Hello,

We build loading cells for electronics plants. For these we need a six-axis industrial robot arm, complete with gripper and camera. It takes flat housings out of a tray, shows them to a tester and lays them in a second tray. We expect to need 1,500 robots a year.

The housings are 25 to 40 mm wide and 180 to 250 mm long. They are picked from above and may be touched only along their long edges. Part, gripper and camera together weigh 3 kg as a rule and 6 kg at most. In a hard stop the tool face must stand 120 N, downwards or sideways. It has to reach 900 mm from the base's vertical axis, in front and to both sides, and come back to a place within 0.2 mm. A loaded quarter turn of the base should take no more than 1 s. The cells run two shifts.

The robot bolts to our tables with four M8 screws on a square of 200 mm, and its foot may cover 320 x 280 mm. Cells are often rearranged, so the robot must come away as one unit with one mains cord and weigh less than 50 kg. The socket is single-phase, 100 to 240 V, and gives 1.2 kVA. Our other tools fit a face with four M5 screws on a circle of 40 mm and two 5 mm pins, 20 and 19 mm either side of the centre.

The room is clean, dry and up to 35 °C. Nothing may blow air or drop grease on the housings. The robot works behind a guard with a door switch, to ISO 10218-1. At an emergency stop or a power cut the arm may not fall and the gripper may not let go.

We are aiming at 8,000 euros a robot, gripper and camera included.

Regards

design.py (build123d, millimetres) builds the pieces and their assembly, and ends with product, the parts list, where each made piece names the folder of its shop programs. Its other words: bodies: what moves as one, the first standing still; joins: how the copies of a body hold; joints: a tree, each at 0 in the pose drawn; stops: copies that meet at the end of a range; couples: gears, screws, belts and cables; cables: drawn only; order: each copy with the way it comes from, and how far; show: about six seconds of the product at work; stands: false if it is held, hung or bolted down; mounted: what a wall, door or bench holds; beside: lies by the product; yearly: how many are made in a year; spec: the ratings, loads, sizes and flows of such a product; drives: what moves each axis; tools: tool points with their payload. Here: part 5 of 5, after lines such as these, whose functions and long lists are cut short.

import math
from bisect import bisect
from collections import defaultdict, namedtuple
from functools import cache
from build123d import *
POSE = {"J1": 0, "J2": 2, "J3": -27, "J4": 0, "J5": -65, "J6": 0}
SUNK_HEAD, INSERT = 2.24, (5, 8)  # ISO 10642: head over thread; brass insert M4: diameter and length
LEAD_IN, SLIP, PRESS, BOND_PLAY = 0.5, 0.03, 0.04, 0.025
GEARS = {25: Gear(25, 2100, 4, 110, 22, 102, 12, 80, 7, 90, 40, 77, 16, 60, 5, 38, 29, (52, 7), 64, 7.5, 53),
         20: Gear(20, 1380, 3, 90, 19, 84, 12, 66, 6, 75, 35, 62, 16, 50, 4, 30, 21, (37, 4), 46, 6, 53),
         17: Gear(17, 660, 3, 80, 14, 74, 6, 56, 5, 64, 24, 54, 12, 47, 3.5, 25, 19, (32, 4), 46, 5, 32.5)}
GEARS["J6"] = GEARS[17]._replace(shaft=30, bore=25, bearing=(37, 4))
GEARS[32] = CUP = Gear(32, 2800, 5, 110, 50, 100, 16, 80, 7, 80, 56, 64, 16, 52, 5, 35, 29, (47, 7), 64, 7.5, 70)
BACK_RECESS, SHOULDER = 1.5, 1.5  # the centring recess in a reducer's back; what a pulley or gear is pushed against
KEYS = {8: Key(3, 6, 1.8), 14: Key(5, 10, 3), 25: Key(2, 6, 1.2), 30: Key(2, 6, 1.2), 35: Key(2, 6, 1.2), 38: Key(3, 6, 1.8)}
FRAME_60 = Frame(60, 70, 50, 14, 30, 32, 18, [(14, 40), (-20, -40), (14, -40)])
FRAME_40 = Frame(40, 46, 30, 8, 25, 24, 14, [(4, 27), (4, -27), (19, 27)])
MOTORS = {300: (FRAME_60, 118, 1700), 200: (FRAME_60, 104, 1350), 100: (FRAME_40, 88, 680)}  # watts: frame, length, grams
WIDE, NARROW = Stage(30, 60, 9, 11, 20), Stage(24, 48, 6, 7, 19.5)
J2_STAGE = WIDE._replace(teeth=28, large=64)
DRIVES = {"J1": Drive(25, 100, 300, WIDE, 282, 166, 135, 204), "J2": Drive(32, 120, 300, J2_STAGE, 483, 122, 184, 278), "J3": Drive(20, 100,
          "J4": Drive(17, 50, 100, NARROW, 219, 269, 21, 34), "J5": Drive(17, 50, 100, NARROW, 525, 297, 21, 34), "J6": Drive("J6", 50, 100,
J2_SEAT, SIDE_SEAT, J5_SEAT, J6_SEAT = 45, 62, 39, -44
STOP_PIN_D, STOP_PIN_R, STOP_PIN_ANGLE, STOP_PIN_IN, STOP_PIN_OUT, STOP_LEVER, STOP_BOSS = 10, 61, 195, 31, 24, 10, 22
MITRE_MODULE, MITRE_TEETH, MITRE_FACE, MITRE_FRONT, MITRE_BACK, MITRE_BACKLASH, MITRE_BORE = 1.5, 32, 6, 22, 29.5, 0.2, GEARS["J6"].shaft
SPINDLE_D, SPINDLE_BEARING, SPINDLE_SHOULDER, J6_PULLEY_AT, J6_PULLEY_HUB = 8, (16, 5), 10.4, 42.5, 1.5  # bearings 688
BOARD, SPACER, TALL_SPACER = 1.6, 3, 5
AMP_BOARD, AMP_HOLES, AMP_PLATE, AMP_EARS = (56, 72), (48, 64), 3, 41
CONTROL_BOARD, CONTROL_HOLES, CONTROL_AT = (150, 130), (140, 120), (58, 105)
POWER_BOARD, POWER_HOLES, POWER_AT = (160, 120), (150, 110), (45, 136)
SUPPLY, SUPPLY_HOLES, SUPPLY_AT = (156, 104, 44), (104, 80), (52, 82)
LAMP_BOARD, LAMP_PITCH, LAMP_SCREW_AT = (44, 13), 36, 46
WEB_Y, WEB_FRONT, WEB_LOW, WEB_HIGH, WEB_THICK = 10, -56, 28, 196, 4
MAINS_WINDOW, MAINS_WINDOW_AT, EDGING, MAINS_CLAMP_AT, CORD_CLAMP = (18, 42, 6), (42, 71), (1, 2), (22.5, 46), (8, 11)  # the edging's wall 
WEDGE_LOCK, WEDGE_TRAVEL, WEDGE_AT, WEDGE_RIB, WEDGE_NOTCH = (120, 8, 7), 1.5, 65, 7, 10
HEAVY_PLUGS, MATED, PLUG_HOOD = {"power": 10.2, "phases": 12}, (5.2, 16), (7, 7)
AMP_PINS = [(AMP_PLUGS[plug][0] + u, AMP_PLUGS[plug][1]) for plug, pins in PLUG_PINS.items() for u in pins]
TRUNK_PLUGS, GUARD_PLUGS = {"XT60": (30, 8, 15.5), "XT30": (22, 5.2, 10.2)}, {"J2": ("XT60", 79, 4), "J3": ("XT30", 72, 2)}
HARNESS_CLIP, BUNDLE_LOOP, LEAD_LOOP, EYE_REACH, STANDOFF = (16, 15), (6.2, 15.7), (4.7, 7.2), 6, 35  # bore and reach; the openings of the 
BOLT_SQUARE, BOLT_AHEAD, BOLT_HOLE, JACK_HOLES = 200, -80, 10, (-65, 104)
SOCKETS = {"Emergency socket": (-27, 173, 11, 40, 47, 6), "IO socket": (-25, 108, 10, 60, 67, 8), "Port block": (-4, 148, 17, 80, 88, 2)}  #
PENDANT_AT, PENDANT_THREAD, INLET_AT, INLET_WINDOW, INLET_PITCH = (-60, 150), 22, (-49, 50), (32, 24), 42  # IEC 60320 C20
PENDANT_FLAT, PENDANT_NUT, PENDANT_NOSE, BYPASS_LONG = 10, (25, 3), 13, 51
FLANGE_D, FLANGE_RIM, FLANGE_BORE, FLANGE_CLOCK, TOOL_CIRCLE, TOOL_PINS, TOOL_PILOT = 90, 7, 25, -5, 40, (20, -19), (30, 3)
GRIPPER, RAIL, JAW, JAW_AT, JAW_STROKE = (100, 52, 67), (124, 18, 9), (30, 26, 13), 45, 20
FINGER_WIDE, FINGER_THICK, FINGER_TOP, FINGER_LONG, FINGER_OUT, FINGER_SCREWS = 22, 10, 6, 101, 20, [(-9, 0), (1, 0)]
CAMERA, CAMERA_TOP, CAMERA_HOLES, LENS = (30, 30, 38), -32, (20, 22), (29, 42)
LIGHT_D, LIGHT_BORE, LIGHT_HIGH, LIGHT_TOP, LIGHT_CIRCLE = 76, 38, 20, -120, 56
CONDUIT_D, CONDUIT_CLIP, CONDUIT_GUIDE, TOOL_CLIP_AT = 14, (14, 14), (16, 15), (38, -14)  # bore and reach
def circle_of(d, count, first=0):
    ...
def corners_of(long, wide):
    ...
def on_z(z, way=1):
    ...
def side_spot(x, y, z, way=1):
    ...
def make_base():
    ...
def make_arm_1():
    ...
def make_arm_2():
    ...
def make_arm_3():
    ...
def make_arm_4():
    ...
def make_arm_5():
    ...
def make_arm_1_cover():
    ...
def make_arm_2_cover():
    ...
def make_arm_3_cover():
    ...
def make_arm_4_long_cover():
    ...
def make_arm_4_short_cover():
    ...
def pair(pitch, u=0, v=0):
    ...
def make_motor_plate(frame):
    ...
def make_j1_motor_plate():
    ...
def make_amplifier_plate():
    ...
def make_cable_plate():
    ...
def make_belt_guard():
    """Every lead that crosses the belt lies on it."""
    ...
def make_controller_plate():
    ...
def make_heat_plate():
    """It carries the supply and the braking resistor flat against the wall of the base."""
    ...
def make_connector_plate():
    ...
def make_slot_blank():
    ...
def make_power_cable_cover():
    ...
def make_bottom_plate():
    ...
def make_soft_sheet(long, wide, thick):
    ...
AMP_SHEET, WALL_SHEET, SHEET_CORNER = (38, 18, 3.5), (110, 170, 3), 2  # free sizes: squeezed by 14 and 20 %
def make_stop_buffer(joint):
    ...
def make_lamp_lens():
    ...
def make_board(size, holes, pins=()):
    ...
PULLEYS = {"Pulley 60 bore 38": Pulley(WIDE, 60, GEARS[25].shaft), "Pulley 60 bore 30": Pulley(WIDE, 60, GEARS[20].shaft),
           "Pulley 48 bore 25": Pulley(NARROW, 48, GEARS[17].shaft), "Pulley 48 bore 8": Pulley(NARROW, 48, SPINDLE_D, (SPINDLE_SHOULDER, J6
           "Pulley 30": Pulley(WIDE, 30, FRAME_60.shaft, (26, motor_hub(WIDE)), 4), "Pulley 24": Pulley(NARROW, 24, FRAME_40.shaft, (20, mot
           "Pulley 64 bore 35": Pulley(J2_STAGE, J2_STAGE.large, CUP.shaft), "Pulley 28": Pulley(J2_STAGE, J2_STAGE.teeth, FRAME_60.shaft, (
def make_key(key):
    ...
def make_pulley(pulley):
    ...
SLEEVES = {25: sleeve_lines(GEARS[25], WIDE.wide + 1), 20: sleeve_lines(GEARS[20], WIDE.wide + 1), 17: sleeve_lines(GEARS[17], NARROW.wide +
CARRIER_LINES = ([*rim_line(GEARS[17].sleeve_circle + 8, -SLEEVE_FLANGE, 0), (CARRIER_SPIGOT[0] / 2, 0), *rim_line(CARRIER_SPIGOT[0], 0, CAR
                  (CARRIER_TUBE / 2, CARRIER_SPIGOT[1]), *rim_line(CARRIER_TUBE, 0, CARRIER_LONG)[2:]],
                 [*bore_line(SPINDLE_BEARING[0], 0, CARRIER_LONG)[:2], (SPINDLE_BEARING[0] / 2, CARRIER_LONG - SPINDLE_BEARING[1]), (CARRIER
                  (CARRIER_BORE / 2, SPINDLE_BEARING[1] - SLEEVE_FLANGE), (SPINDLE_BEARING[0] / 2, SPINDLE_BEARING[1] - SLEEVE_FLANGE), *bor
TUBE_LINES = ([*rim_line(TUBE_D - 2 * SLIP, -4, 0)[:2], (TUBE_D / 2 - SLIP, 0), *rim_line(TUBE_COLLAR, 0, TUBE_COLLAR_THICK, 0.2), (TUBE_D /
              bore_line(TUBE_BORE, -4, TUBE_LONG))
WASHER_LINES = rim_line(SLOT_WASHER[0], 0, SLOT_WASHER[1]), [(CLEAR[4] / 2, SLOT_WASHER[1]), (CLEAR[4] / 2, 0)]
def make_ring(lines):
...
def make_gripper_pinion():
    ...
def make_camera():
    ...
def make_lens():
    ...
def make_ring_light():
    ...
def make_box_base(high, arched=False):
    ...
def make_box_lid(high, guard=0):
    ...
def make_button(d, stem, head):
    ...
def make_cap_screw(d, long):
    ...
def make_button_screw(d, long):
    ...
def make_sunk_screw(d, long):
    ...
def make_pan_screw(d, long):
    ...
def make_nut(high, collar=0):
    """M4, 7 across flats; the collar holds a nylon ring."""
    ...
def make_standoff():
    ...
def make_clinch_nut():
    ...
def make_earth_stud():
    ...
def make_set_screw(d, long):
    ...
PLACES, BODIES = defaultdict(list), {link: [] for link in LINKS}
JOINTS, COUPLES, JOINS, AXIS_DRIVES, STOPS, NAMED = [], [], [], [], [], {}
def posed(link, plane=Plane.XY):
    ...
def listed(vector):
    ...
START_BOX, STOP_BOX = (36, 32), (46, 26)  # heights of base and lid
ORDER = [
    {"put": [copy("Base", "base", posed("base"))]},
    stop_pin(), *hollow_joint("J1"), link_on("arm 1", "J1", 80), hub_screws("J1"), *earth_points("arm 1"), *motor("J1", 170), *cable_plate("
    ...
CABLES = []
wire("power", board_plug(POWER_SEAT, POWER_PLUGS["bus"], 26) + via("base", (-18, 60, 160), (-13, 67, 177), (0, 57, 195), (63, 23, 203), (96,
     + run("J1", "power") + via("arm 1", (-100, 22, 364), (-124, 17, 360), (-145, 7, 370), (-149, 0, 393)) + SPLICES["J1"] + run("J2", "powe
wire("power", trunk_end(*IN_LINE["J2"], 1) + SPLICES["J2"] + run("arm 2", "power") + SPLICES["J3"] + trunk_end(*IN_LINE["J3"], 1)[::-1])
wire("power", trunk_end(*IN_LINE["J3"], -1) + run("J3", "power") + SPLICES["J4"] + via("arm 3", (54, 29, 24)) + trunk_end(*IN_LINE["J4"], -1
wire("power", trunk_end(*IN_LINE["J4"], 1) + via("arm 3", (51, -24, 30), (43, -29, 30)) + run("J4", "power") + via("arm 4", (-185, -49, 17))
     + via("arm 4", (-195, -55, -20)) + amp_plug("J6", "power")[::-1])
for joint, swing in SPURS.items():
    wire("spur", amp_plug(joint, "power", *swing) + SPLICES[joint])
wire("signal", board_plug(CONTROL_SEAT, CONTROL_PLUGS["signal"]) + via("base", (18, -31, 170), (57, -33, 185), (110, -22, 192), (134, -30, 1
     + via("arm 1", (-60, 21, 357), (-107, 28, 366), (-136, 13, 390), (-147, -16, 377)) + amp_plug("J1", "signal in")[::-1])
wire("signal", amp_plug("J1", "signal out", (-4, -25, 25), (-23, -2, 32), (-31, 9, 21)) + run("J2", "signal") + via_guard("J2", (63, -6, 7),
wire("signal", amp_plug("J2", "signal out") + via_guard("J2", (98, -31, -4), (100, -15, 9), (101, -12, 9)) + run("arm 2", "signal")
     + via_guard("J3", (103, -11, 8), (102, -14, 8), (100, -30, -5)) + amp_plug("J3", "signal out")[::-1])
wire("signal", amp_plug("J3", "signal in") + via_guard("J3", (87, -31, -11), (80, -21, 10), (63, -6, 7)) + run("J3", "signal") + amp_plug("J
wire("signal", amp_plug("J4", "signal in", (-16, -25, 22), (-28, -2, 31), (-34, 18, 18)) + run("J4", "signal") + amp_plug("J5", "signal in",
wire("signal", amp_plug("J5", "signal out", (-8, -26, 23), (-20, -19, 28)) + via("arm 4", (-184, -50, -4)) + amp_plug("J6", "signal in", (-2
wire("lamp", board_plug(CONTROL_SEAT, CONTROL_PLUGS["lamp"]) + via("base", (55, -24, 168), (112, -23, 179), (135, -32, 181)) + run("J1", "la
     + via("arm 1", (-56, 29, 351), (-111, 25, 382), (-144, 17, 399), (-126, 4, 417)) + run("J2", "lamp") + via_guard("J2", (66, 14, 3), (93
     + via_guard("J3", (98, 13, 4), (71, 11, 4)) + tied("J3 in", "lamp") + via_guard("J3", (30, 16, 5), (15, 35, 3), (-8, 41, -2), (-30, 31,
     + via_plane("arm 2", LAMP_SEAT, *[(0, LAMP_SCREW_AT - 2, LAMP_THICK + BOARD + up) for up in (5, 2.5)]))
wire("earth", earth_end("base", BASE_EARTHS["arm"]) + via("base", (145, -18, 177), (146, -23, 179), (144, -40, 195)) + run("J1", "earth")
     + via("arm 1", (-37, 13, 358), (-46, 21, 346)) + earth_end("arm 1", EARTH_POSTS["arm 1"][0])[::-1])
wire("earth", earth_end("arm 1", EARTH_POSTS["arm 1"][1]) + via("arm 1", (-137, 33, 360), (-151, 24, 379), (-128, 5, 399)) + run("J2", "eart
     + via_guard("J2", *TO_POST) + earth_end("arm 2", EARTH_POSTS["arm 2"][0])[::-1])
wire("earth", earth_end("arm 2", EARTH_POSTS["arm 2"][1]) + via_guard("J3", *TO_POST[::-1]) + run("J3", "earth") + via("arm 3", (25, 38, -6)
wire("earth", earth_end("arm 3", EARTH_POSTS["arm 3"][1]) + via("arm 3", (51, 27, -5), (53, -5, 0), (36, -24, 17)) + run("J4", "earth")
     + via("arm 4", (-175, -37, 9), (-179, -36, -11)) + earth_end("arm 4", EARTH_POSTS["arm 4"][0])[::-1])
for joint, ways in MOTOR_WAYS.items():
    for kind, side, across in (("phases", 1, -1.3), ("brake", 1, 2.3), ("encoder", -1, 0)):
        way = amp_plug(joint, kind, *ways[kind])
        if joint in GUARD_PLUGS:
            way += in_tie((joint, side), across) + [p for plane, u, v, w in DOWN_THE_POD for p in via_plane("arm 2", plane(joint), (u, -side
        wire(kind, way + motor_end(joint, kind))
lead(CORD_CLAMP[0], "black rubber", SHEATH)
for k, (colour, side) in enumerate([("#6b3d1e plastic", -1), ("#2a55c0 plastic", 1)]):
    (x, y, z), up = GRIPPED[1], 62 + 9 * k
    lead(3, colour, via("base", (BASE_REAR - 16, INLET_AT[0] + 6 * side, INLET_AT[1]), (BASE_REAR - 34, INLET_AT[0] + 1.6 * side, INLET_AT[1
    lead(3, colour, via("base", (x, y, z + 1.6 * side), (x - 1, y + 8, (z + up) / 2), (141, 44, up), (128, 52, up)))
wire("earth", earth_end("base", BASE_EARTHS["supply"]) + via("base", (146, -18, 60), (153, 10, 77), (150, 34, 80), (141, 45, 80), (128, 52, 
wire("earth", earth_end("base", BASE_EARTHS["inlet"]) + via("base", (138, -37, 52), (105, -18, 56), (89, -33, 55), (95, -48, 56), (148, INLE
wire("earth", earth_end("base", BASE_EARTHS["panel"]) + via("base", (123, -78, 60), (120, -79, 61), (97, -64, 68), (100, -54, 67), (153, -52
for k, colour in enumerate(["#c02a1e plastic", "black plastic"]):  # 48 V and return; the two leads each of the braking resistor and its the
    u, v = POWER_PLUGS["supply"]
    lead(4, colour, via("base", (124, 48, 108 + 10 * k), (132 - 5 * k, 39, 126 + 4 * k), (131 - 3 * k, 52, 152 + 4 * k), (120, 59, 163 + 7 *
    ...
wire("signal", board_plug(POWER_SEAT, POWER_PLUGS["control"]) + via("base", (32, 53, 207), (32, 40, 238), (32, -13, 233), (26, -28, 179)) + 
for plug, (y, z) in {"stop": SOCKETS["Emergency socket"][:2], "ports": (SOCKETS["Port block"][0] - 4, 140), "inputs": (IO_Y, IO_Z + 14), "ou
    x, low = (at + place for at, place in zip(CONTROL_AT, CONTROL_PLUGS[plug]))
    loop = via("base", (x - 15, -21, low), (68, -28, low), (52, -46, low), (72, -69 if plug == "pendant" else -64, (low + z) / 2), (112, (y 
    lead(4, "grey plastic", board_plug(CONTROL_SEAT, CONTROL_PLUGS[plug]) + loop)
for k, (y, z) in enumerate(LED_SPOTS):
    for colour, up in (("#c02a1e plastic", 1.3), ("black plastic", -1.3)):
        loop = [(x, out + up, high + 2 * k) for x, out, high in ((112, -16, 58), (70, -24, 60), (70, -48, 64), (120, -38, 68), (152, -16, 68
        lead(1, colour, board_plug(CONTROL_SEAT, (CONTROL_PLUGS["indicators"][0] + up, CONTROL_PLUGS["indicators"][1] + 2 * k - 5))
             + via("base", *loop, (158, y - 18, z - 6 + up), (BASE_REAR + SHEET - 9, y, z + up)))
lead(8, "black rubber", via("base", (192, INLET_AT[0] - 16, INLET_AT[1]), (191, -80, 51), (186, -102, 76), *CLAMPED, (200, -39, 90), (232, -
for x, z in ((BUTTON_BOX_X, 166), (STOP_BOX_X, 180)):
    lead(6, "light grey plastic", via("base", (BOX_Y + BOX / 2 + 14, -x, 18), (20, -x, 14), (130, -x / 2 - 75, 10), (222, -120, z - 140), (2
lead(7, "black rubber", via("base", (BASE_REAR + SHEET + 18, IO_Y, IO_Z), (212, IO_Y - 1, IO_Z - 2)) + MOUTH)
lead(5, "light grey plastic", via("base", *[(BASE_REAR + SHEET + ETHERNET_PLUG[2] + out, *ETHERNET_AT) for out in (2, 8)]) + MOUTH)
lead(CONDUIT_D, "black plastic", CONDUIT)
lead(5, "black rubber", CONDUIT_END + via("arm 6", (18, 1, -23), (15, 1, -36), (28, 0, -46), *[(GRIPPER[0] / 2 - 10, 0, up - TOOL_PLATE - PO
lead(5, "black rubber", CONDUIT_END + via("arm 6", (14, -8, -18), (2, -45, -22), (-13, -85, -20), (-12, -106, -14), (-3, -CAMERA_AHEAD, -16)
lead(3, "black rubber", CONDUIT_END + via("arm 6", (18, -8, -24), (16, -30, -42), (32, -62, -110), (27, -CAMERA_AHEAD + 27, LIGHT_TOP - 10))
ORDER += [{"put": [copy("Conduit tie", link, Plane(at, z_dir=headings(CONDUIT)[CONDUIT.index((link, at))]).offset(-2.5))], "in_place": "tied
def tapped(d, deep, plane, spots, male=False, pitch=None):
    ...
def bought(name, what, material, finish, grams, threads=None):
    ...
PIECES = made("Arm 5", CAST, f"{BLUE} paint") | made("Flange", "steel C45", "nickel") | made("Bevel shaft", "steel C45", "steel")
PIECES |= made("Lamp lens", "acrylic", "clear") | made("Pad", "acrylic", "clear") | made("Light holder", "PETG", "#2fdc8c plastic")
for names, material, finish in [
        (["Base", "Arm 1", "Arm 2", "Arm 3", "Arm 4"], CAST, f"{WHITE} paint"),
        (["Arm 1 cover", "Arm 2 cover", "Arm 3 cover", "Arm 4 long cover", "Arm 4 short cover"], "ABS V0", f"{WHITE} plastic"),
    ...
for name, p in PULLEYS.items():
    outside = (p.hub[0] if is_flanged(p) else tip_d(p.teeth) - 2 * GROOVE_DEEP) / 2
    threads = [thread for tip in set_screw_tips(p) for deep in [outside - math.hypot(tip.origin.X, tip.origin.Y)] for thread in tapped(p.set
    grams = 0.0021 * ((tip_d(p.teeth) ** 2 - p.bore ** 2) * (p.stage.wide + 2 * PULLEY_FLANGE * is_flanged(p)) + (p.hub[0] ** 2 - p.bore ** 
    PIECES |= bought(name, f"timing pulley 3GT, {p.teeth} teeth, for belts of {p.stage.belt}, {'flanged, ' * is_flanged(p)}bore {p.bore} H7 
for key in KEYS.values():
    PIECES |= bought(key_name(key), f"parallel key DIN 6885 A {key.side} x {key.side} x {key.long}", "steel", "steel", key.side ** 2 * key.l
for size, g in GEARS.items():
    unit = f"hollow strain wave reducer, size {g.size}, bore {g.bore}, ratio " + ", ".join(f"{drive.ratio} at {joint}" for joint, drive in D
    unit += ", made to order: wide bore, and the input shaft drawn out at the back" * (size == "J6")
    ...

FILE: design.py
for watts, (frame, long, grams) in MOTORS.items():
    unit = f"AC servo motor 48 V {watts} W, 3000 rpm rated, 6000 at most, frame {frame.side}, keyed shaft, with 48 V 7 W brake and batteryless absolute encoder"
    for part, material, finish, share in [("Stator", "steel", "black paint", 0.52), ("Rotor", "steel", "steel", 0.2), ("Brake", "steel", "dark grey paint", 0.24), ("Encoder", "PBT-GF30", "black plastic", 0.04)]:
        PIECES |= bought(f"{part} {watts} W", unit, material, finish, grams * share)
for drive in DRIVES.values():
    PIECES |= bought(f"Belt {drive.belt}", f"timing belt {drive.belt}-3GT-{drive.stage.belt}", "rubber CR", "black rubber", drive.belt * drive.stage.belt * 0.0025)
for name, what in zip(SOCKETS, ["D-sub 25 panel socket", f"I/O panel socket, {IO_POLES} poles of pitch 2.54", "panel port block with RJ45, USB A, USB B and reset button"]):
    PIECES |= bought(name, what, "PBT-GF30", "dark grey plastic", 25, tapped(3, 5, Plane.XY, pair(SOCKETS[name][4])))
for name, what, colours in [("Start", "push button station 24 V, one green button", ["black", "white", "#167a5c"]), ("Stop", "emergency stop station 24 V, two channels, with guard", ["black", "#f5c400", "#d21f1a"])]:
    for part, colour, grams in zip(["box", "box lid", "button"], colours, [110, 50, 30]):
        PIECES |= bought(f"{name} {part}", what, "PC", f"{colour} plastic", grams)
GRIPPER_UNIT = "parallel gripper with servo motor 24 V 20 W and built-in driver for 24 V I/O, rack and pinion, stroke 40; a spring-applied brake keeps its grip without power"

for row in [
        ("Power supply", "fanless power supply 100-240 V AC to 48 V DC 1000 W (200 % for 5 s), cooled through its base, with filter and fuse", "aluminium", "aluminium", 1500, tapped(4, 6.5, on_z(0, -1), corners_of(*SUPPLY_HOLES))),
        ("Stop pin", f"dowel pin ISO 2338 {STOP_PIN_D} h8 x {STOP_PIN_IN + STOP_PIN_OUT}, stainless A2, cold-drawn, proof stress at least 400 MPa", "stainless steel 304", "steel", 34),
        ("Diamond pin", "diamond locating pin 5 x 10, hardened and ground, press-in shank p6, head g6", "steel", "steel", 1.3),
        ("Harness clip", "nylon P-clip 16", "PA6", "white plastic", 2.5), ("Edge clip", "edge clip for sheet to 3 mm, with cable tie", "PA6", "black plastic", 1),
        ("Lead clip", "edge clip for sheet to 3 mm, with short cable tie", "PA6", "black plastic", 0.8),
        ("Harness eye tie", "cable tie 3.6 x 150 with screw eye M4", "PA6", "white plastic", 0.5), ("Plug eye tie", "cable tie 3.6 x 100 with screw eye M4", "PA6", "white plastic", 0.4),
        ("Plug tie XT60", "cable tie 3.6 x 140", "PA6", "white plastic", 0.3), ("Plug tie XT30", "cable tie 3.6 x 100", "PA6", "white plastic", 0.2),
        ("Trunk plug XT60", "XT60 in-line plug and socket, 30 A, 60 A peak", "PA6", "#e8b400 plastic", 7), ("Trunk plug XT30", "XT30 in-line plug and socket, 15 A, 30 A peak", "PA6", "#e8b400 plastic", 2),
        ("Standoff", f"hexagon standoff M4 x {STANDOFF}, male and female", "brass", "nickel", 12, tapped(4, 10, Plane.XY, [(0, 0)], True) + tapped(4, 8, on_z(STANDOFF), [(0, 0)])),
        ("Window edging", f"grommet strip for sheet of {WEB_THICK}", "rubber EPDM", "black rubber", 1.3),
        ("Wedge lock", f"wedge-lock retainer clamp {WEDGE_LOCK[0]} long, five wedges, screw M3", "aluminium", "aluminium", 20),
        ("Braking resistor", "aluminium-clad resistor 4.7 ohm 100 W with thermal switch", "aluminium", "aluminium", 100),
        ("Mitre gear", f"mitre gear module {MITRE_MODULE}, {MITRE_TEETH} teeth, cut, hardened and lapped, bore {MITRE_BORE}", "steel", "steel", 70),
        ("Wrist seal", "V-ring seal VA-25 NBR", "rubber NBR", "black rubber", 1.5),
        ("Power plug", "XT30 board socket with angled plug, 15 A, 30 A peak", "PA6", "#e8b400 plastic", 3),
        ("Phases plug", "MR30 board socket with angled plug, 15 A, 30 A peak", "PA6", "#e8b400 plastic", 4),
        ("IO plug", f"spring terminal plug, {IO_POLES} poles of pitch 2.54", "PA6", "black plastic", 12), ("Ethernet plug", "RJ45 plug with boot", "PC", "light grey plastic", 4),
        ("Mains inlet", "IEC 60320 C20 inlet 250 V 16 A", "PA6 V0", "black plastic", 25, tapped(3, 5, Plane.XY, pair(INLET_PITCH))),
        ("Mains plug", "IEC 60320 C19 angled plug of the mains cord", "PVC", "black plastic", 45),
        ("Emergency plug", "D-sub 25 plug with hood", "ABS", "light grey plastic", 30),
        ("Pendant socket", "round pendant socket M22 with flat, 14 poles", "brass", "nickel", 25, tapped(PENDANT_THREAD, PENDANT_NOSE, on_z(PENDANT_NOSE), [(0, 0)], True, 1)),
        ("Pendant nut", "panel nut M22 x 1", "brass", "nickel", 4, tapped(PENDANT_THREAD, PENDANT_NUT[1], on_z(0, -1), [(0, 0)], False, 1)),
        ("Bypass plug", "pendant bypass plug M22", "brass", "nickel", 60, tapped(PENDANT_THREAD, BYPASS_THREAD, on_z(0, -1), [(0, 0)], False, 1)),
        ("Indicator", "panel LED indicator M4", "PC", "#58b058 plastic", 0.5, tapped(4, 9, Plane.XY, [(0, 0)], True)),
        ("Earth terminal", "ring terminal M4", "copper", "tin", 1), ("Lock washer", "toothed lock washer DIN 6798 A 4.3", "steel", "zinc steel", 0.2),
        ("Lock washer M3", "toothed lock washer DIN 6798 A 3.2", "steel", "zinc steel", 0.06),
        ("Cord clamp", "nylon cord clamp 8", "PA6", "white plastic", 1.5), ("Conduit clip", "nylon P-clip 14", "PA6", "white plastic", 2.5),
        ("Conduit guide", "nylon P-clip 16 with rounded edges", "PA6", "white plastic", 2.5),
        ("Cable tie", "cable tie 3.6", "PA6", "white plastic", 0.3), ("Conduit tie", "cable tie 4.8", "PA6", "white plastic", 0.3),
        ("Tie mount", "self-adhesive mount with cable tie 4.8", "PA6", "white plastic", 0.6),
        (f"Spacer {SPACER}", f"spacer 3.2 x 6 x {SPACER}", "brass", "nickel", 0.5), (f"Spacer {TALL_SPACER}", f"spacer 3.2 x 6 x {TALL_SPACER}", "brass", "nickel", 1),
        ("Gripper", GRIPPER_UNIT, "aluminium", "aluminium", 850), ("Jaw", GRIPPER_UNIT, "steel", "steel", 60, tapped(4, 7.2, on_z(0, -1), FINGER_SCREWS)),
        ("Gripper pinion", GRIPPER_UNIT, "steel", "steel", 50),
        ("Camera", "smart camera 30 x 30 with its own image processor and Ethernet, C-mount, 24 V 3 W", "aluminium", "black paint", 70,
         tapped(3, 5, side_spot(0, CAMERA[1] / 2, CAMERA[2] / 2), corners_of(*CAMERA_HOLES)) + tapped(25.4, 5, on_z(0, -1), [(0, 0)], False, 0.794)),
        ("Lens", "C-mount lens 16 mm", "aluminium", "black paint", 80, tapped(25.4, 4, on_z(4), [(0, 0)], True, 0.794)),
        ("Ring light", "LED ring light 24 V 4 W", "aluminium", "black paint", 110, tapped(3, 6, Plane.XY, circle_of(LIGHT_CIRCLE, 3, 90 + 75)))]:
    PIECES |= bought(*row)
PIECES |= {name: {"bought": what} for name, what in [("Shaft bearing inner", "BEARING 688"), ("Shaft bearing outer", "BEARING 688"), ("Washer M4", "ISO7089 M4"),
                                                     ("Dowel", "ISO2338 5x10"), ("Insert M4", "INSERT M4x8"), ("Clinch nut", "CLINCH M3"), ("Earth stud", "STUD M4x10"),
                                                     ("Nut M4", "ISO4032 M4"), ("Thin nut M4", "ISO4035 M4"), ("Lock nut M4", "ISO10511 M4")]}
STANDARD = {"Cap": "ISO4762", "Button": "ISO7380", "Pan": "ISO7045", "Sunk": "ISO10642", "Set": "ISO4026"}
PIECES |= {name: {"bought": f"{STANDARD[name.split()[0]]} {name.split()[-1]}"} for name in PLACES if " screw " in name}

SHOW = [{"move": {"J1": -30, "J2": -25, "J3": 5, "J5": 20, "J6": -30}, "seconds": 1}, {"move": {"jaw 1": JAW_STROKE}, "seconds": 0.4},
        {"move": {"J1": 0, "J2": 10, "J3": 30, "J4": 90, "J5": 10, "J6": -60}, "seconds": 1.3}, {"move": {"J1": 35, "J4": -60, "J5": 100, "J6": 60}, "seconds": 1},
        {"move": {"J1": 55, "J2": -25, "J3": 5, "J4": 0, "J5": 20, "J6": 55}, "seconds": 1.3}, {"move": {"jaw 1": 0}, "seconds": 0.4},
        {"move": {joint: 0 for joint in POSE}, "seconds": 1}]


def copies(name, piece):
    return [place * piece for place in PLACES[name]]


if __name__ == "__main__":
    assembly = Compound(children=[
        *copies("Base", make_base()),  # Base
        *copies("Cable sleeve 25", make_sleeve(SLEEVES[25], GEARS[25])),  # Cable sleeve 25
        *copies("Pulley 60 bore 38", make_pulley(PULLEYS["Pulley 60 bore 38"])),  # Pulley 60 bore 38
        *copies("Arm 1", make_arm_1()),  # Arm 1
        *copies("J1 motor plate", make_j1_motor_plate()),  # J1 motor plate
        *copies("Pulley 30", make_pulley(PULLEYS["Pulley 30"])),  # Pulley 30
        *copies("Amplifier heat sheet", make_soft_sheet(*AMP_SHEET)),  # Amplifier heat sheet
        *copies("Amplifier board", make_board(AMP_BOARD, AMP_HOLES, AMP_PINS)),  # Amplifier board
        *copies("Slot washer", make_ring(WASHER_LINES)),  # Slot washer
        *copies("Cable plate", make_cable_plate()),  # Cable plate
        *copies("Belt guard", make_belt_guard()),  # Belt guard
        *copies("Cable sleeve 32", make_sleeve(SLEEVES[32], CUP)),  # Cable sleeve 32
        *copies("Pulley 64 bore 35", make_pulley(PULLEYS["Pulley 64 bore 35"])),  # Pulley 64 bore 35
        *copies("Pulley 28", make_pulley(PULLEYS["Pulley 28"])),  # Pulley 28
        *copies("Arm 1 cover", make_arm_1_cover()),  # Arm 1 cover
        *copies("Arm 2", make_arm_2()),  # Arm 2
        *copies("Stop buffer J2", make_stop_buffer("J2")),  # Stop buffer J2
        *copies("Stop buffer J3", make_stop_buffer("J3")),  # Stop buffer J3
        *copies("Arm 3", make_arm_3()),  # Arm 3
        *copies("Cable sleeve 20", make_sleeve(SLEEVES[20], GEARS[20])),  # Cable sleeve 20
        *copies("Pulley 60 bore 30", make_pulley(PULLEYS["Pulley 60 bore 30"])),  # Pulley 60 bore 30
        *copies("Amplifier plate", make_amplifier_plate()),  # Amplifier plate
        *copies("Motor plate 60", make_motor_plate(FRAME_60)),  # Motor plate 60
        *copies("Lamp lens", make_lamp_lens()),  # Lamp lens
        *copies("Lamp board", make_board(LAMP_BOARD, (LAMP_PITCH, 0))),  # Lamp board
        *copies("Arm 4", make_arm_4()),  # Arm 4
        *copies("Cable sleeve 17", make_sleeve(SLEEVES[17], GEARS[17])),  # Cable sleeve 17
        *copies("Pulley 48 bore 25", make_pulley(PULLEYS["Pulley 48 bore 25"])),  # Pulley 48 bore 25
        *copies("Motor plate 40", make_motor_plate(FRAME_40)),  # Motor plate 40
        *copies("Pulley 24", make_pulley(PULLEYS["Pulley 24"])),  # Pulley 24
        *copies("Arm 5", make_arm_5()),  # Arm 5
        *copies("Bearing carrier", make_sleeve(CARRIER_LINES, GEARS[17])),  # Bearing carrier
        *copies("Bevel shaft", make_bevel_shaft()),  # Bevel shaft
        *copies("Mitre gear", make_mitre_gear()),  # Mitre gear
        *copies("Pulley 48 bore 8", make_pulley(PULLEYS["Pulley 48 bore 8"])),  # Pulley 48 bore 8
        *copies("Wrist tube", make_ring(TUBE_LINES)),  # Wrist tube
        *copies("Flange", make_flange()),  # Flange
        *copies("Controller plate", make_controller_plate()),  # Controller plate
        *copies("Heat plate", make_heat_plate()),  # Heat plate
        *copies("Wall heat sheet", make_soft_sheet(*WALL_SHEET)),  # Wall heat sheet
        *copies("Control board", make_board(CONTROL_BOARD, CONTROL_HOLES)),  # Control board
        *copies("Power board", make_board(POWER_BOARD, POWER_HOLES)),  # Power board
        *copies("Connector plate", make_connector_plate()),  # Connector plate
        *copies("Slot blank", make_slot_blank()),  # Slot blank
        *copies("Power cable cover", make_power_cable_cover()),  # Power cable cover
        *copies("Bottom plate", make_bottom_plate()),  # Bottom plate
        *copies("Arm 2 cover", make_arm_2_cover()),  # Arm 2 cover
        *copies("Arm 3 cover", make_arm_3_cover()),  # Arm 3 cover
        *copies("Arm 4 long cover", make_arm_4_long_cover()),  # Arm 4 long cover
        *copies("Arm 4 short cover", make_arm_4_short_cover()),  # Arm 4 short cover
        *copies("Tool plate", make_tool_plate()),  # Tool plate
        *copies("Post", make_post()),  # Post
        *copies("Pad", make_pad()),  # Pad
        *copies("Finger", make_finger()),  # Finger
        *copies("Cross bar", make_cross_bar()),  # Cross bar
        *copies("Light holder", make_light_holder()),  # Light holder
        *copies("Camera plate", make_camera_plate()),  # Camera plate
        *copies("Flexspline 25", make_flexspline(GEARS[25])),  # Flexspline 25
        *copies("Wave generator 25", make_wave_generator(GEARS[25], BACK_RECESS + 0.5 - GEARS[25].ring_pilot_high, GEARS[25].pulley_at + WIDE.wide)),  # Wave generator 25
        *copies("Circular spline 25", make_circular_spline(GEARS[25])),  # Circular spline 25
        *copies("Output bearing 25", make_output_bearing(GEARS[25])),  # Output bearing 25
        *copies("Input bearing 25", make_bush(GEARS[25].shaft + 0.06, *GEARS[25].bearing)),  # Input bearing 25
        *copies("Flexspline 32", make_cup_flexspline(CUP)),  # Flexspline 32
        *copies("Wave generator 32", make_wave_generator(CUP, BACK_RECESS + 0.5 - CUP.ring_pilot_high, CUP.pulley_at + J2_STAGE.wide)),  # Wave generator 32
        *copies("Circular spline 32", make_cup_circular_spline(CUP)),  # Circular spline 32
        *copies("Output bearing 32", make_cup_output_bearing(CUP)),  # Output bearing 32
        *copies("Input bearing 32", make_bush(CUP.shaft + 0.06, *CUP.bearing)),  # Input bearing 32
        *copies("O-ring 86", make_o_ring(86)),  # O-ring 86
        *copies("Stop pin", make_dowel(STOP_PIN_D - BOND_PLAY, STOP_PIN_IN + STOP_PIN_OUT)),  # Stop pin
        *copies("Stator 300 W", make_stator(300)),  # Stator 300 W
        *copies("Rotor 300 W", make_rotor(300)),  # Rotor 300 W
        *copies("Brake 300 W", make_brake(MOTORS[300][0])),  # Brake 300 W
        *copies("Encoder 300 W", make_encoder(MOTORS[300][0])),  # Encoder 300 W
        *copies("Lock nut M4", make_nut(3.2, 1.8)),  # Lock nut M4
        *copies("Spacer 3", make_bush(3.2, 6, SPACER)),  # Spacer 3
        *copies("Lock washer M3", make_bush(3.2, 6, 0.4)),  # Lock washer M3
        *copies("Belt 282", make_belt("J1")),  # Belt 282
        *copies("Cable tie", make_cable_tie(*BUNDLE_LOOP)),  # Cable tie
        *copies("Plug tie XT60", make_cable_tie(*TRUNK_PLUGS["XT60"][1:])),  # Plug tie XT60
        *copies("Plug tie XT30", make_cable_tie(*TRUNK_PLUGS["XT30"][1:])),  # Plug tie XT30
        *copies("Harness eye tie", make_eye_tie(*BUNDLE_LOOP)),  # Harness eye tie
        *copies("Plug eye tie", make_eye_tie(*TRUNK_PLUGS["XT30"][1:])),  # Plug eye tie
        *copies("Trunk plug XT60", make_trunk_plug(*TRUNK_PLUGS["XT60"])),  # Trunk plug XT60
        *copies("Trunk plug XT30", make_trunk_plug(*TRUNK_PLUGS["XT30"])),  # Trunk plug XT30
        *copies("Standoff", make_standoff()),  # Standoff
        *copies("Window edging", make_edging()),  # Window edging
        *copies("Wedge lock", make_wedge_lock()),  # Wedge lock
        *copies("Flexspline 20", make_flexspline(GEARS[20])),  # Flexspline 20
        *copies("Wave generator 20", make_wave_generator(GEARS[20], BACK_RECESS + 0.5 - GEARS[20].ring_pilot_high, GEARS[20].pulley_at + WIDE.wide)),  # Wave generator 20
        *copies("Circular spline 20", make_circular_spline(GEARS[20])),  # Circular spline 20
        *copies("Output bearing 20", make_output_bearing(GEARS[20])),  # Output bearing 20
        *copies("Input bearing 20", make_bush(GEARS[20].shaft + 0.06, *GEARS[20].bearing)),  # Input bearing 20
        *copies("O-ring 72", make_o_ring(72)),  # O-ring 72
        *copies("Lock washer", make_bush(4.3, 8, 0.8)),  # Lock washer
        *copies("Belt 483", make_belt("J2")),  # Belt 483
        *copies("Belt 480", make_belt("J3")),  # Belt 480
        *copies("Stator 200 W", make_stator(200)),  # Stator 200 W
        *copies("Rotor 200 W", make_rotor(200)),  # Rotor 200 W
        *copies("Brake 200 W", make_brake(MOTORS[200][0])),  # Brake 200 W
        *copies("Encoder 200 W", make_encoder(MOTORS[200][0])),  # Encoder 200 W
        *copies("Harness clip", make_clip(*HARNESS_CLIP, 4)),  # Harness clip
        *copies("Flexspline 17", make_flexspline(GEARS[17])),  # Flexspline 17
        *copies("Wave generator 17", make_wave_generator(GEARS[17], BACK_RECESS + 0.5 - GEARS[17].ring_pilot_high, GEARS[17].pulley_at + NARROW.wide)),  # Wave generator 17
        *copies("Circular spline 17", make_circular_spline(GEARS[17])),  # Circular spline 17
        *copies("Output bearing 17", make_output_bearing(GEARS[17])),  # Output bearing 17
        *copies("Input bearing 17", make_bush(GEARS[17].shaft + 0.06, *GEARS[17].bearing)),  # Input bearing 17
        *copies("O-ring 62", make_o_ring(62)),  # O-ring 62
        *copies("Stator 100 W", make_stator(100)),  # Stator 100 W
        *copies("Rotor 100 W", make_rotor(100)),  # Rotor 100 W
        *copies("Brake 100 W", make_brake(MOTORS[100][0])),  # Brake 100 W
        *copies("Encoder 100 W", make_encoder(MOTORS[100][0])),  # Encoder 100 W
        *copies("Belt 219", make_belt("J4")),  # Belt 219
        *copies("Edge clip", make_edge_clip(*BUNDLE_LOOP)),  # Edge clip
        *copies("Lead clip", make_edge_clip(*LEAD_LOOP)),  # Lead clip
        *copies("Shaft bearing inner", make_bush(SPINDLE_D, 10.6, SPINDLE_BEARING[1])),  # Shaft bearing inner
        *copies("Shaft bearing outer", make_bush(10.7, *SPINDLE_BEARING)),  # Shaft bearing outer
        *copies("Flexspline J6", make_flexspline(GEARS["J6"])),  # Flexspline J6
        *copies("Wave generator J6", make_wave_generator(GEARS["J6"], J6_SEAT + MITRE_FRONT, GEARS["J6"].high + GEARS["J6"].hub_pilot_high)),  # Wave generator J6
        *copies("Circular spline J6", make_circular_spline(GEARS["J6"])),  # Circular spline J6
        *copies("Output bearing J6", make_output_bearing(GEARS["J6"])),  # Output bearing J6
        *copies("Input bearing J6", make_bush(GEARS["J6"].shaft + 0.06, *GEARS["J6"].bearing)),  # Input bearing J6
        *copies("Belt 525", make_belt("J5")),  # Belt 525
        *copies("Belt 420", make_belt("J6")),  # Belt 420
        *copies("Power supply", make_supply()),  # Power supply
        *copies("Spacer 5", make_bush(3.2, 6, TALL_SPACER)),  # Spacer 5
        *copies("Braking resistor", make_resistor()),  # Braking resistor
        *copies("Earth terminal", make_ring_terminal()),  # Earth terminal
        *copies("Washer M4", make_bush(4.3, 9, 0.8)),  # Washer M4
        *copies("Clinch nut", make_clinch_nut()),  # Clinch nut
        *copies("Earth stud", make_earth_stud()),  # Earth stud
        *copies("Nut M4", make_nut(3.2)),  # Nut M4
        *copies("Emergency socket", make_socket(*SOCKETS["Emergency socket"][2:], SOCKET_MOUTHS["Emergency socket"])),  # Emergency socket
        *copies("IO socket", make_socket(*SOCKETS["IO socket"][2:], SOCKET_MOUTHS["IO socket"])),  # IO socket
        *copies("Port block", make_socket(*SOCKETS["Port block"][2:], SOCKET_MOUTHS["Port block"])),  # Port block
        *copies("Mains inlet", make_socket(*INLET_WINDOW[::-1], INLET_PITCH, 3, [(0, *INLET_MOUTH)])),  # Mains inlet
        *copies("Indicator", make_indicator()),  # Indicator
        *copies("Thin nut M4", make_nut(2)),  # Thin nut M4
        *copies("Pendant socket", make_pendant_socket()),  # Pendant socket
        *copies("Bypass plug", make_bypass_plug()),  # Bypass plug
        *copies("Cord clamp", make_clip(*CORD_CLAMP, 3)),  # Cord clamp
        *copies("Mains plug", make_plug(INLET_MOUTH, (26, 32, 28))),  # Mains plug
        *copies("Emergency plug", make_plug(SOCKET_MOUTHS["Emergency socket"][0][1:], (15, 54, 36))),  # Emergency plug
        *copies("Dowel", make_dowel(5, 10)),  # Dowel
        *copies("Diamond pin", make_diamond_pin(5, 10, 6, 4)),  # Diamond pin
        *copies("Gripper", make_gripper()),  # Gripper
        *copies("Jaw", make_jaw()),  # Jaw
        *copies("Gripper pinion", make_gripper_pinion()),  # Gripper pinion
        *copies("Insert M4", make_bush(4, INSERT[0], -INSERT[1])),  # Insert M4
        *copies("Ring light", make_ring_light()),  # Ring light
        *copies("Camera", make_camera()),  # Camera
        *copies("Lens", make_lens()),  # Lens
        *copies("Tie mount", make_tie_mount()),  # Tie mount
        *copies("Conduit clip", make_clip(*CONDUIT_CLIP, 4)),  # Conduit clip
        *copies("Conduit guide", make_clip(*CONDUIT_GUIDE, 4)),  # Conduit guide
        *copies("Start box", make_box_base(START_BOX[0])),  # Start box
        *copies("Start box lid", make_box_lid(START_BOX[1])),  # Start box lid
        *copies("Start button", make_button(24, 7, 3)),  # Start button
        *copies("Stop box", make_box_base(STOP_BOX[0], True)),  # Stop box
        *copies("Stop box lid", make_box_lid(STOP_BOX[1], 38)),  # Stop box lid
        *copies("Stop button", make_button(40, 24, 12)),  # Stop button
        *copies("Conduit tie", make_bush(CONDUIT_D, CONDUIT_D + 2.4, 5)),  # Conduit tie
        *copies("Key 2x2x6", make_key(KEYS[30])),  # Key 2x2x6
        *copies("Key 3x3x6", make_key(KEYS[8])),  # Key 3x3x6
        *copies("Key 5x5x10", make_key(KEYS[14])),  # Key 5x5x10
        *copies("Wrist seal", make_v_ring()),  # Wrist seal
        *copies("Power plug", make_heavy_plug(HEAVY_PLUGS["power"])),  # Power plug
        *copies("Phases plug", make_heavy_plug(HEAVY_PLUGS["phases"])),  # Phases plug
        *copies("Pendant nut", make_pendant_nut()),  # Pendant nut
        *copies("IO plug", make_io_plug()),  # IO plug
        *copies("Ethernet plug", make_plug(SOCKET_MOUTHS["Port block"][0][1:], ETHERNET_PLUG)),  # Ethernet plug
        *copies("Sunk screw M4x10", make_sunk_screw(4, 10)),  # Sunk screw M4x10
        *copies("Button screw M3x6", make_button_screw(3, 6)),  # Button screw M3x6
        *copies("Set screw M3x5", make_set_screw(3, 5)),  # Set screw M3x5
        *copies("Cap screw M4x30", make_cap_screw(4, 30)),  # Cap screw M4x30
        *copies("Cap screw M4x16", make_cap_screw(4, 16)),  # Cap screw M4x16
        *copies("Cap screw M4x14", make_cap_screw(4, 14)),  # Cap screw M4x14
        *copies("Set screw M4x5", make_set_screw(4, 5)),  # Set screw M4x5
        *copies("Pan screw M3x8", make_pan_screw(3, 8)),  # Pan screw M3x8
        *copies("Cap screw M4x22", make_cap_screw(4, 22)),  # Cap screw M4x22
        *copies("Cap screw M4x12", make_cap_screw(4, 12)),  # Cap screw M4x12
        *copies("Pan screw M4x10", make_pan_screw(4, 10)),  # Pan screw M4x10
        *copies("Cap screw M3x25", make_cap_screw(3, 25)),  # Cap screw M3x25
        *copies("Cap screw M3x12", make_cap_screw(3, 12)),  # Cap screw M3x12
        *copies("Cap screw M4x8", make_cap_screw(4, 8)),  # Cap screw M4x8
        *copies("Pan screw M3x12", make_pan_screw(3, 12)),  # Pan screw M3x12
        *copies("Cap screw M3x20", make_cap_screw(3, 20)),  # Cap screw M3x20
        *copies("Cap screw M3x8", make_cap_screw(3, 8)),  # Cap screw M3x8
        *copies("Cap screw M4x18", make_cap_screw(4, 18)),  # Cap screw M4x18
        *copies("Cap screw M3x16", make_cap_screw(3, 16)),  # Cap screw M3x16
        *copies("Button screw M4x8", make_button_screw(4, 8)),  # Button screw M4x8
        *copies("Pan screw M3x10", make_pan_screw(3, 10)),  # Pan screw M3x10
        *copies("Pan screw M3x6", make_pan_screw(3, 6)),  # Pan screw M3x6
        *copies("Cap screw M4x10", make_cap_screw(4, 10)),  # Cap screw M4x10
        *copies("Pan screw M4x8", make_pan_screw(4, 8)),  # Pan screw M4x8
        *copies("Cap screw M5x14", make_cap_screw(5, 14)),  # Cap screw M5x14
        *copies("Cap screw M5x16", make_cap_screw(5, 16)),  # Cap screw M5x16
        *copies("Cap screw M5x60", make_cap_screw(5, 60)),  # Cap screw M5x60
        *copies("Cap screw M5x75", make_cap_screw(5, 75)),  # Cap screw M5x75
    ])

product = {
    "name": "Six-axis industrial arm with built-in controller",
    "yearly": 1500,
    "pieces": PIECES,
    "bodies": BODIES,
    "joins": JOINS,
    # The ranges are the bare arm's. The controller keeps the tooling off the base and the forearm, which it can reach within them.
    "joints": sorted(JOINTS, key=lambda joint: joint["name"] not in POSE),
    "stops": STOPS,
    "couples": COUPLES,
    "drives": AXIS_DRIVES,
    # 3 kg rated and 6 kg at most, of which the gripper and camera take 2.2.
    "tools": [{"on": "Flange-1", "at": listed(posed("arm 6").origin), "payload_kg": 6}],

    # Rails: mains 100-240 V, 1.2 kVA, from the C20 inlet to the fused supply. Every earth wire has its own ring terminal, lock washer and screw:
    #   on the base, on the connector plate's stud and from link to link.
    #   Drive bus, 48 V, 21 A (42 A for 5 s): from the supply by XT60 plugs (30 A, 60 A peak) through the power board's 30 A fuse and its two
    #   transistor switches into the 6 mm trunk (2 x 2.5 mm2, four lengths with in-line plugs). All six axes at peak torque and 3000 rpm would take 41 A;
    #   the controller limits the motors' currents to hold the supply's whole output to 21 A.
    #   A spur (2 x 1 mm2) and an XT30 carry each axis (11.5 A at most) to its amplifier's 12 A fuse. The chopper puts braking energy into the resistor.
    #   Brake rail, 48 V, 0.9 A, and gate rail, 48 V, 0.1 A: from a 2 A fuse ahead of those switches, each through a relay of both stop channels,
    #   in the 4.5 mm signal cable. A turning motor can feed neither.
    #   24 V, 3 A (1.9 A used), from the power board's converter: control board and relay coils (2 A fuse), and behind that the amplifiers' logic
    #   (1 A, signal cable, with RS-485), pendant (0.75 A), stop loops (0.5 A) and lamp (0.25 A); camera and ring light (0.75 A); gripper (1.5 A).
    # Motors J1, J2 (300 W, 12 A, 18 A peak), J3 (200 W, 8 A, 10 A peak), J4 to J6 (100 W, 4 A, 6 A peak): each on its own amplifier's bridge,
    #   by an MR30 plug and a 4.5 mm phase cable. Brakes (48 V, 0.15 A): from the brake rail through that amplifier's switch, 2.5 mm cable.
    #   Encoders: that amplifier's second RS-485 port, 3 mm cable.
    # Stop button: two channels of opposite polarity, 6 mm cable to the D-sub 25, each to a force-guided, self-holding safety relay. Either channel alone
    #   drops the brakes at once, and cuts the gate drivers and the drive bus 0.4 s later. The gripper stays powered; at a mains loss its brake keeps the grip.
    #   Each channel also runs through the pendant's stop button, and through the cell's guard switch (D-sub 25) or, with the pendant keyed to teach,
    #   its enabling switch. The resistor's thermal switch drops both channels.
    #   Start button: same plug; it resets the relays through their break contacts, so a welded one bars the restart.
    #   A hold-to-run button on two more poles feeds the brake rail alone, to free a joint without drive power.
    # Lamp: a control board output, 2.5 mm cable through J1 and J2. I/O socket: 24 isolated inputs and 16 isolated outputs.
    #   Gripper (own driver), ring light and the camera's supply and trigger: the I/O plug, by the conduit. The camera sends its results
    #   by an Ethernet lead in the same conduit to the RJ45.
    # There is no fan: at a mean load of 300 W the supply loses 25 W, which cross the heat plate and its sheet (0.2 K/W) into the base.
    #   The wedge locks press that sheet with 0.085 MPa, which squeezes it by a fifth.
    # The plugs of the signal leads and at the power board are left off, and those leads end in the boards' keyed sockets
    "cables": CABLES,
    "order": ORDER,
    "show": SHOW,
    "stands": False,
    "mounted": ["Base-1"],
    "beside": [f"{name} {part}-1" for name in ("Start", "Stop") for part in ("box", "box lid", "button")],
    "spec": {"grams": 42600, "volts": 230, "watts": 1200, "mates": [["Flange-1", f"PCD {TOOL_CIRCLE}"], ["Base-1", f"holes {BOLT_SQUARE}"]],
             # The greatest payload at 2 g, down and sideways.
             "loads": [{"on": "Flange-1", "newtons": 120, "way": way, "at": listed(posed("arm 6").origin)} for way in ([0, 0, -1], [1, 0, 0])]},
}
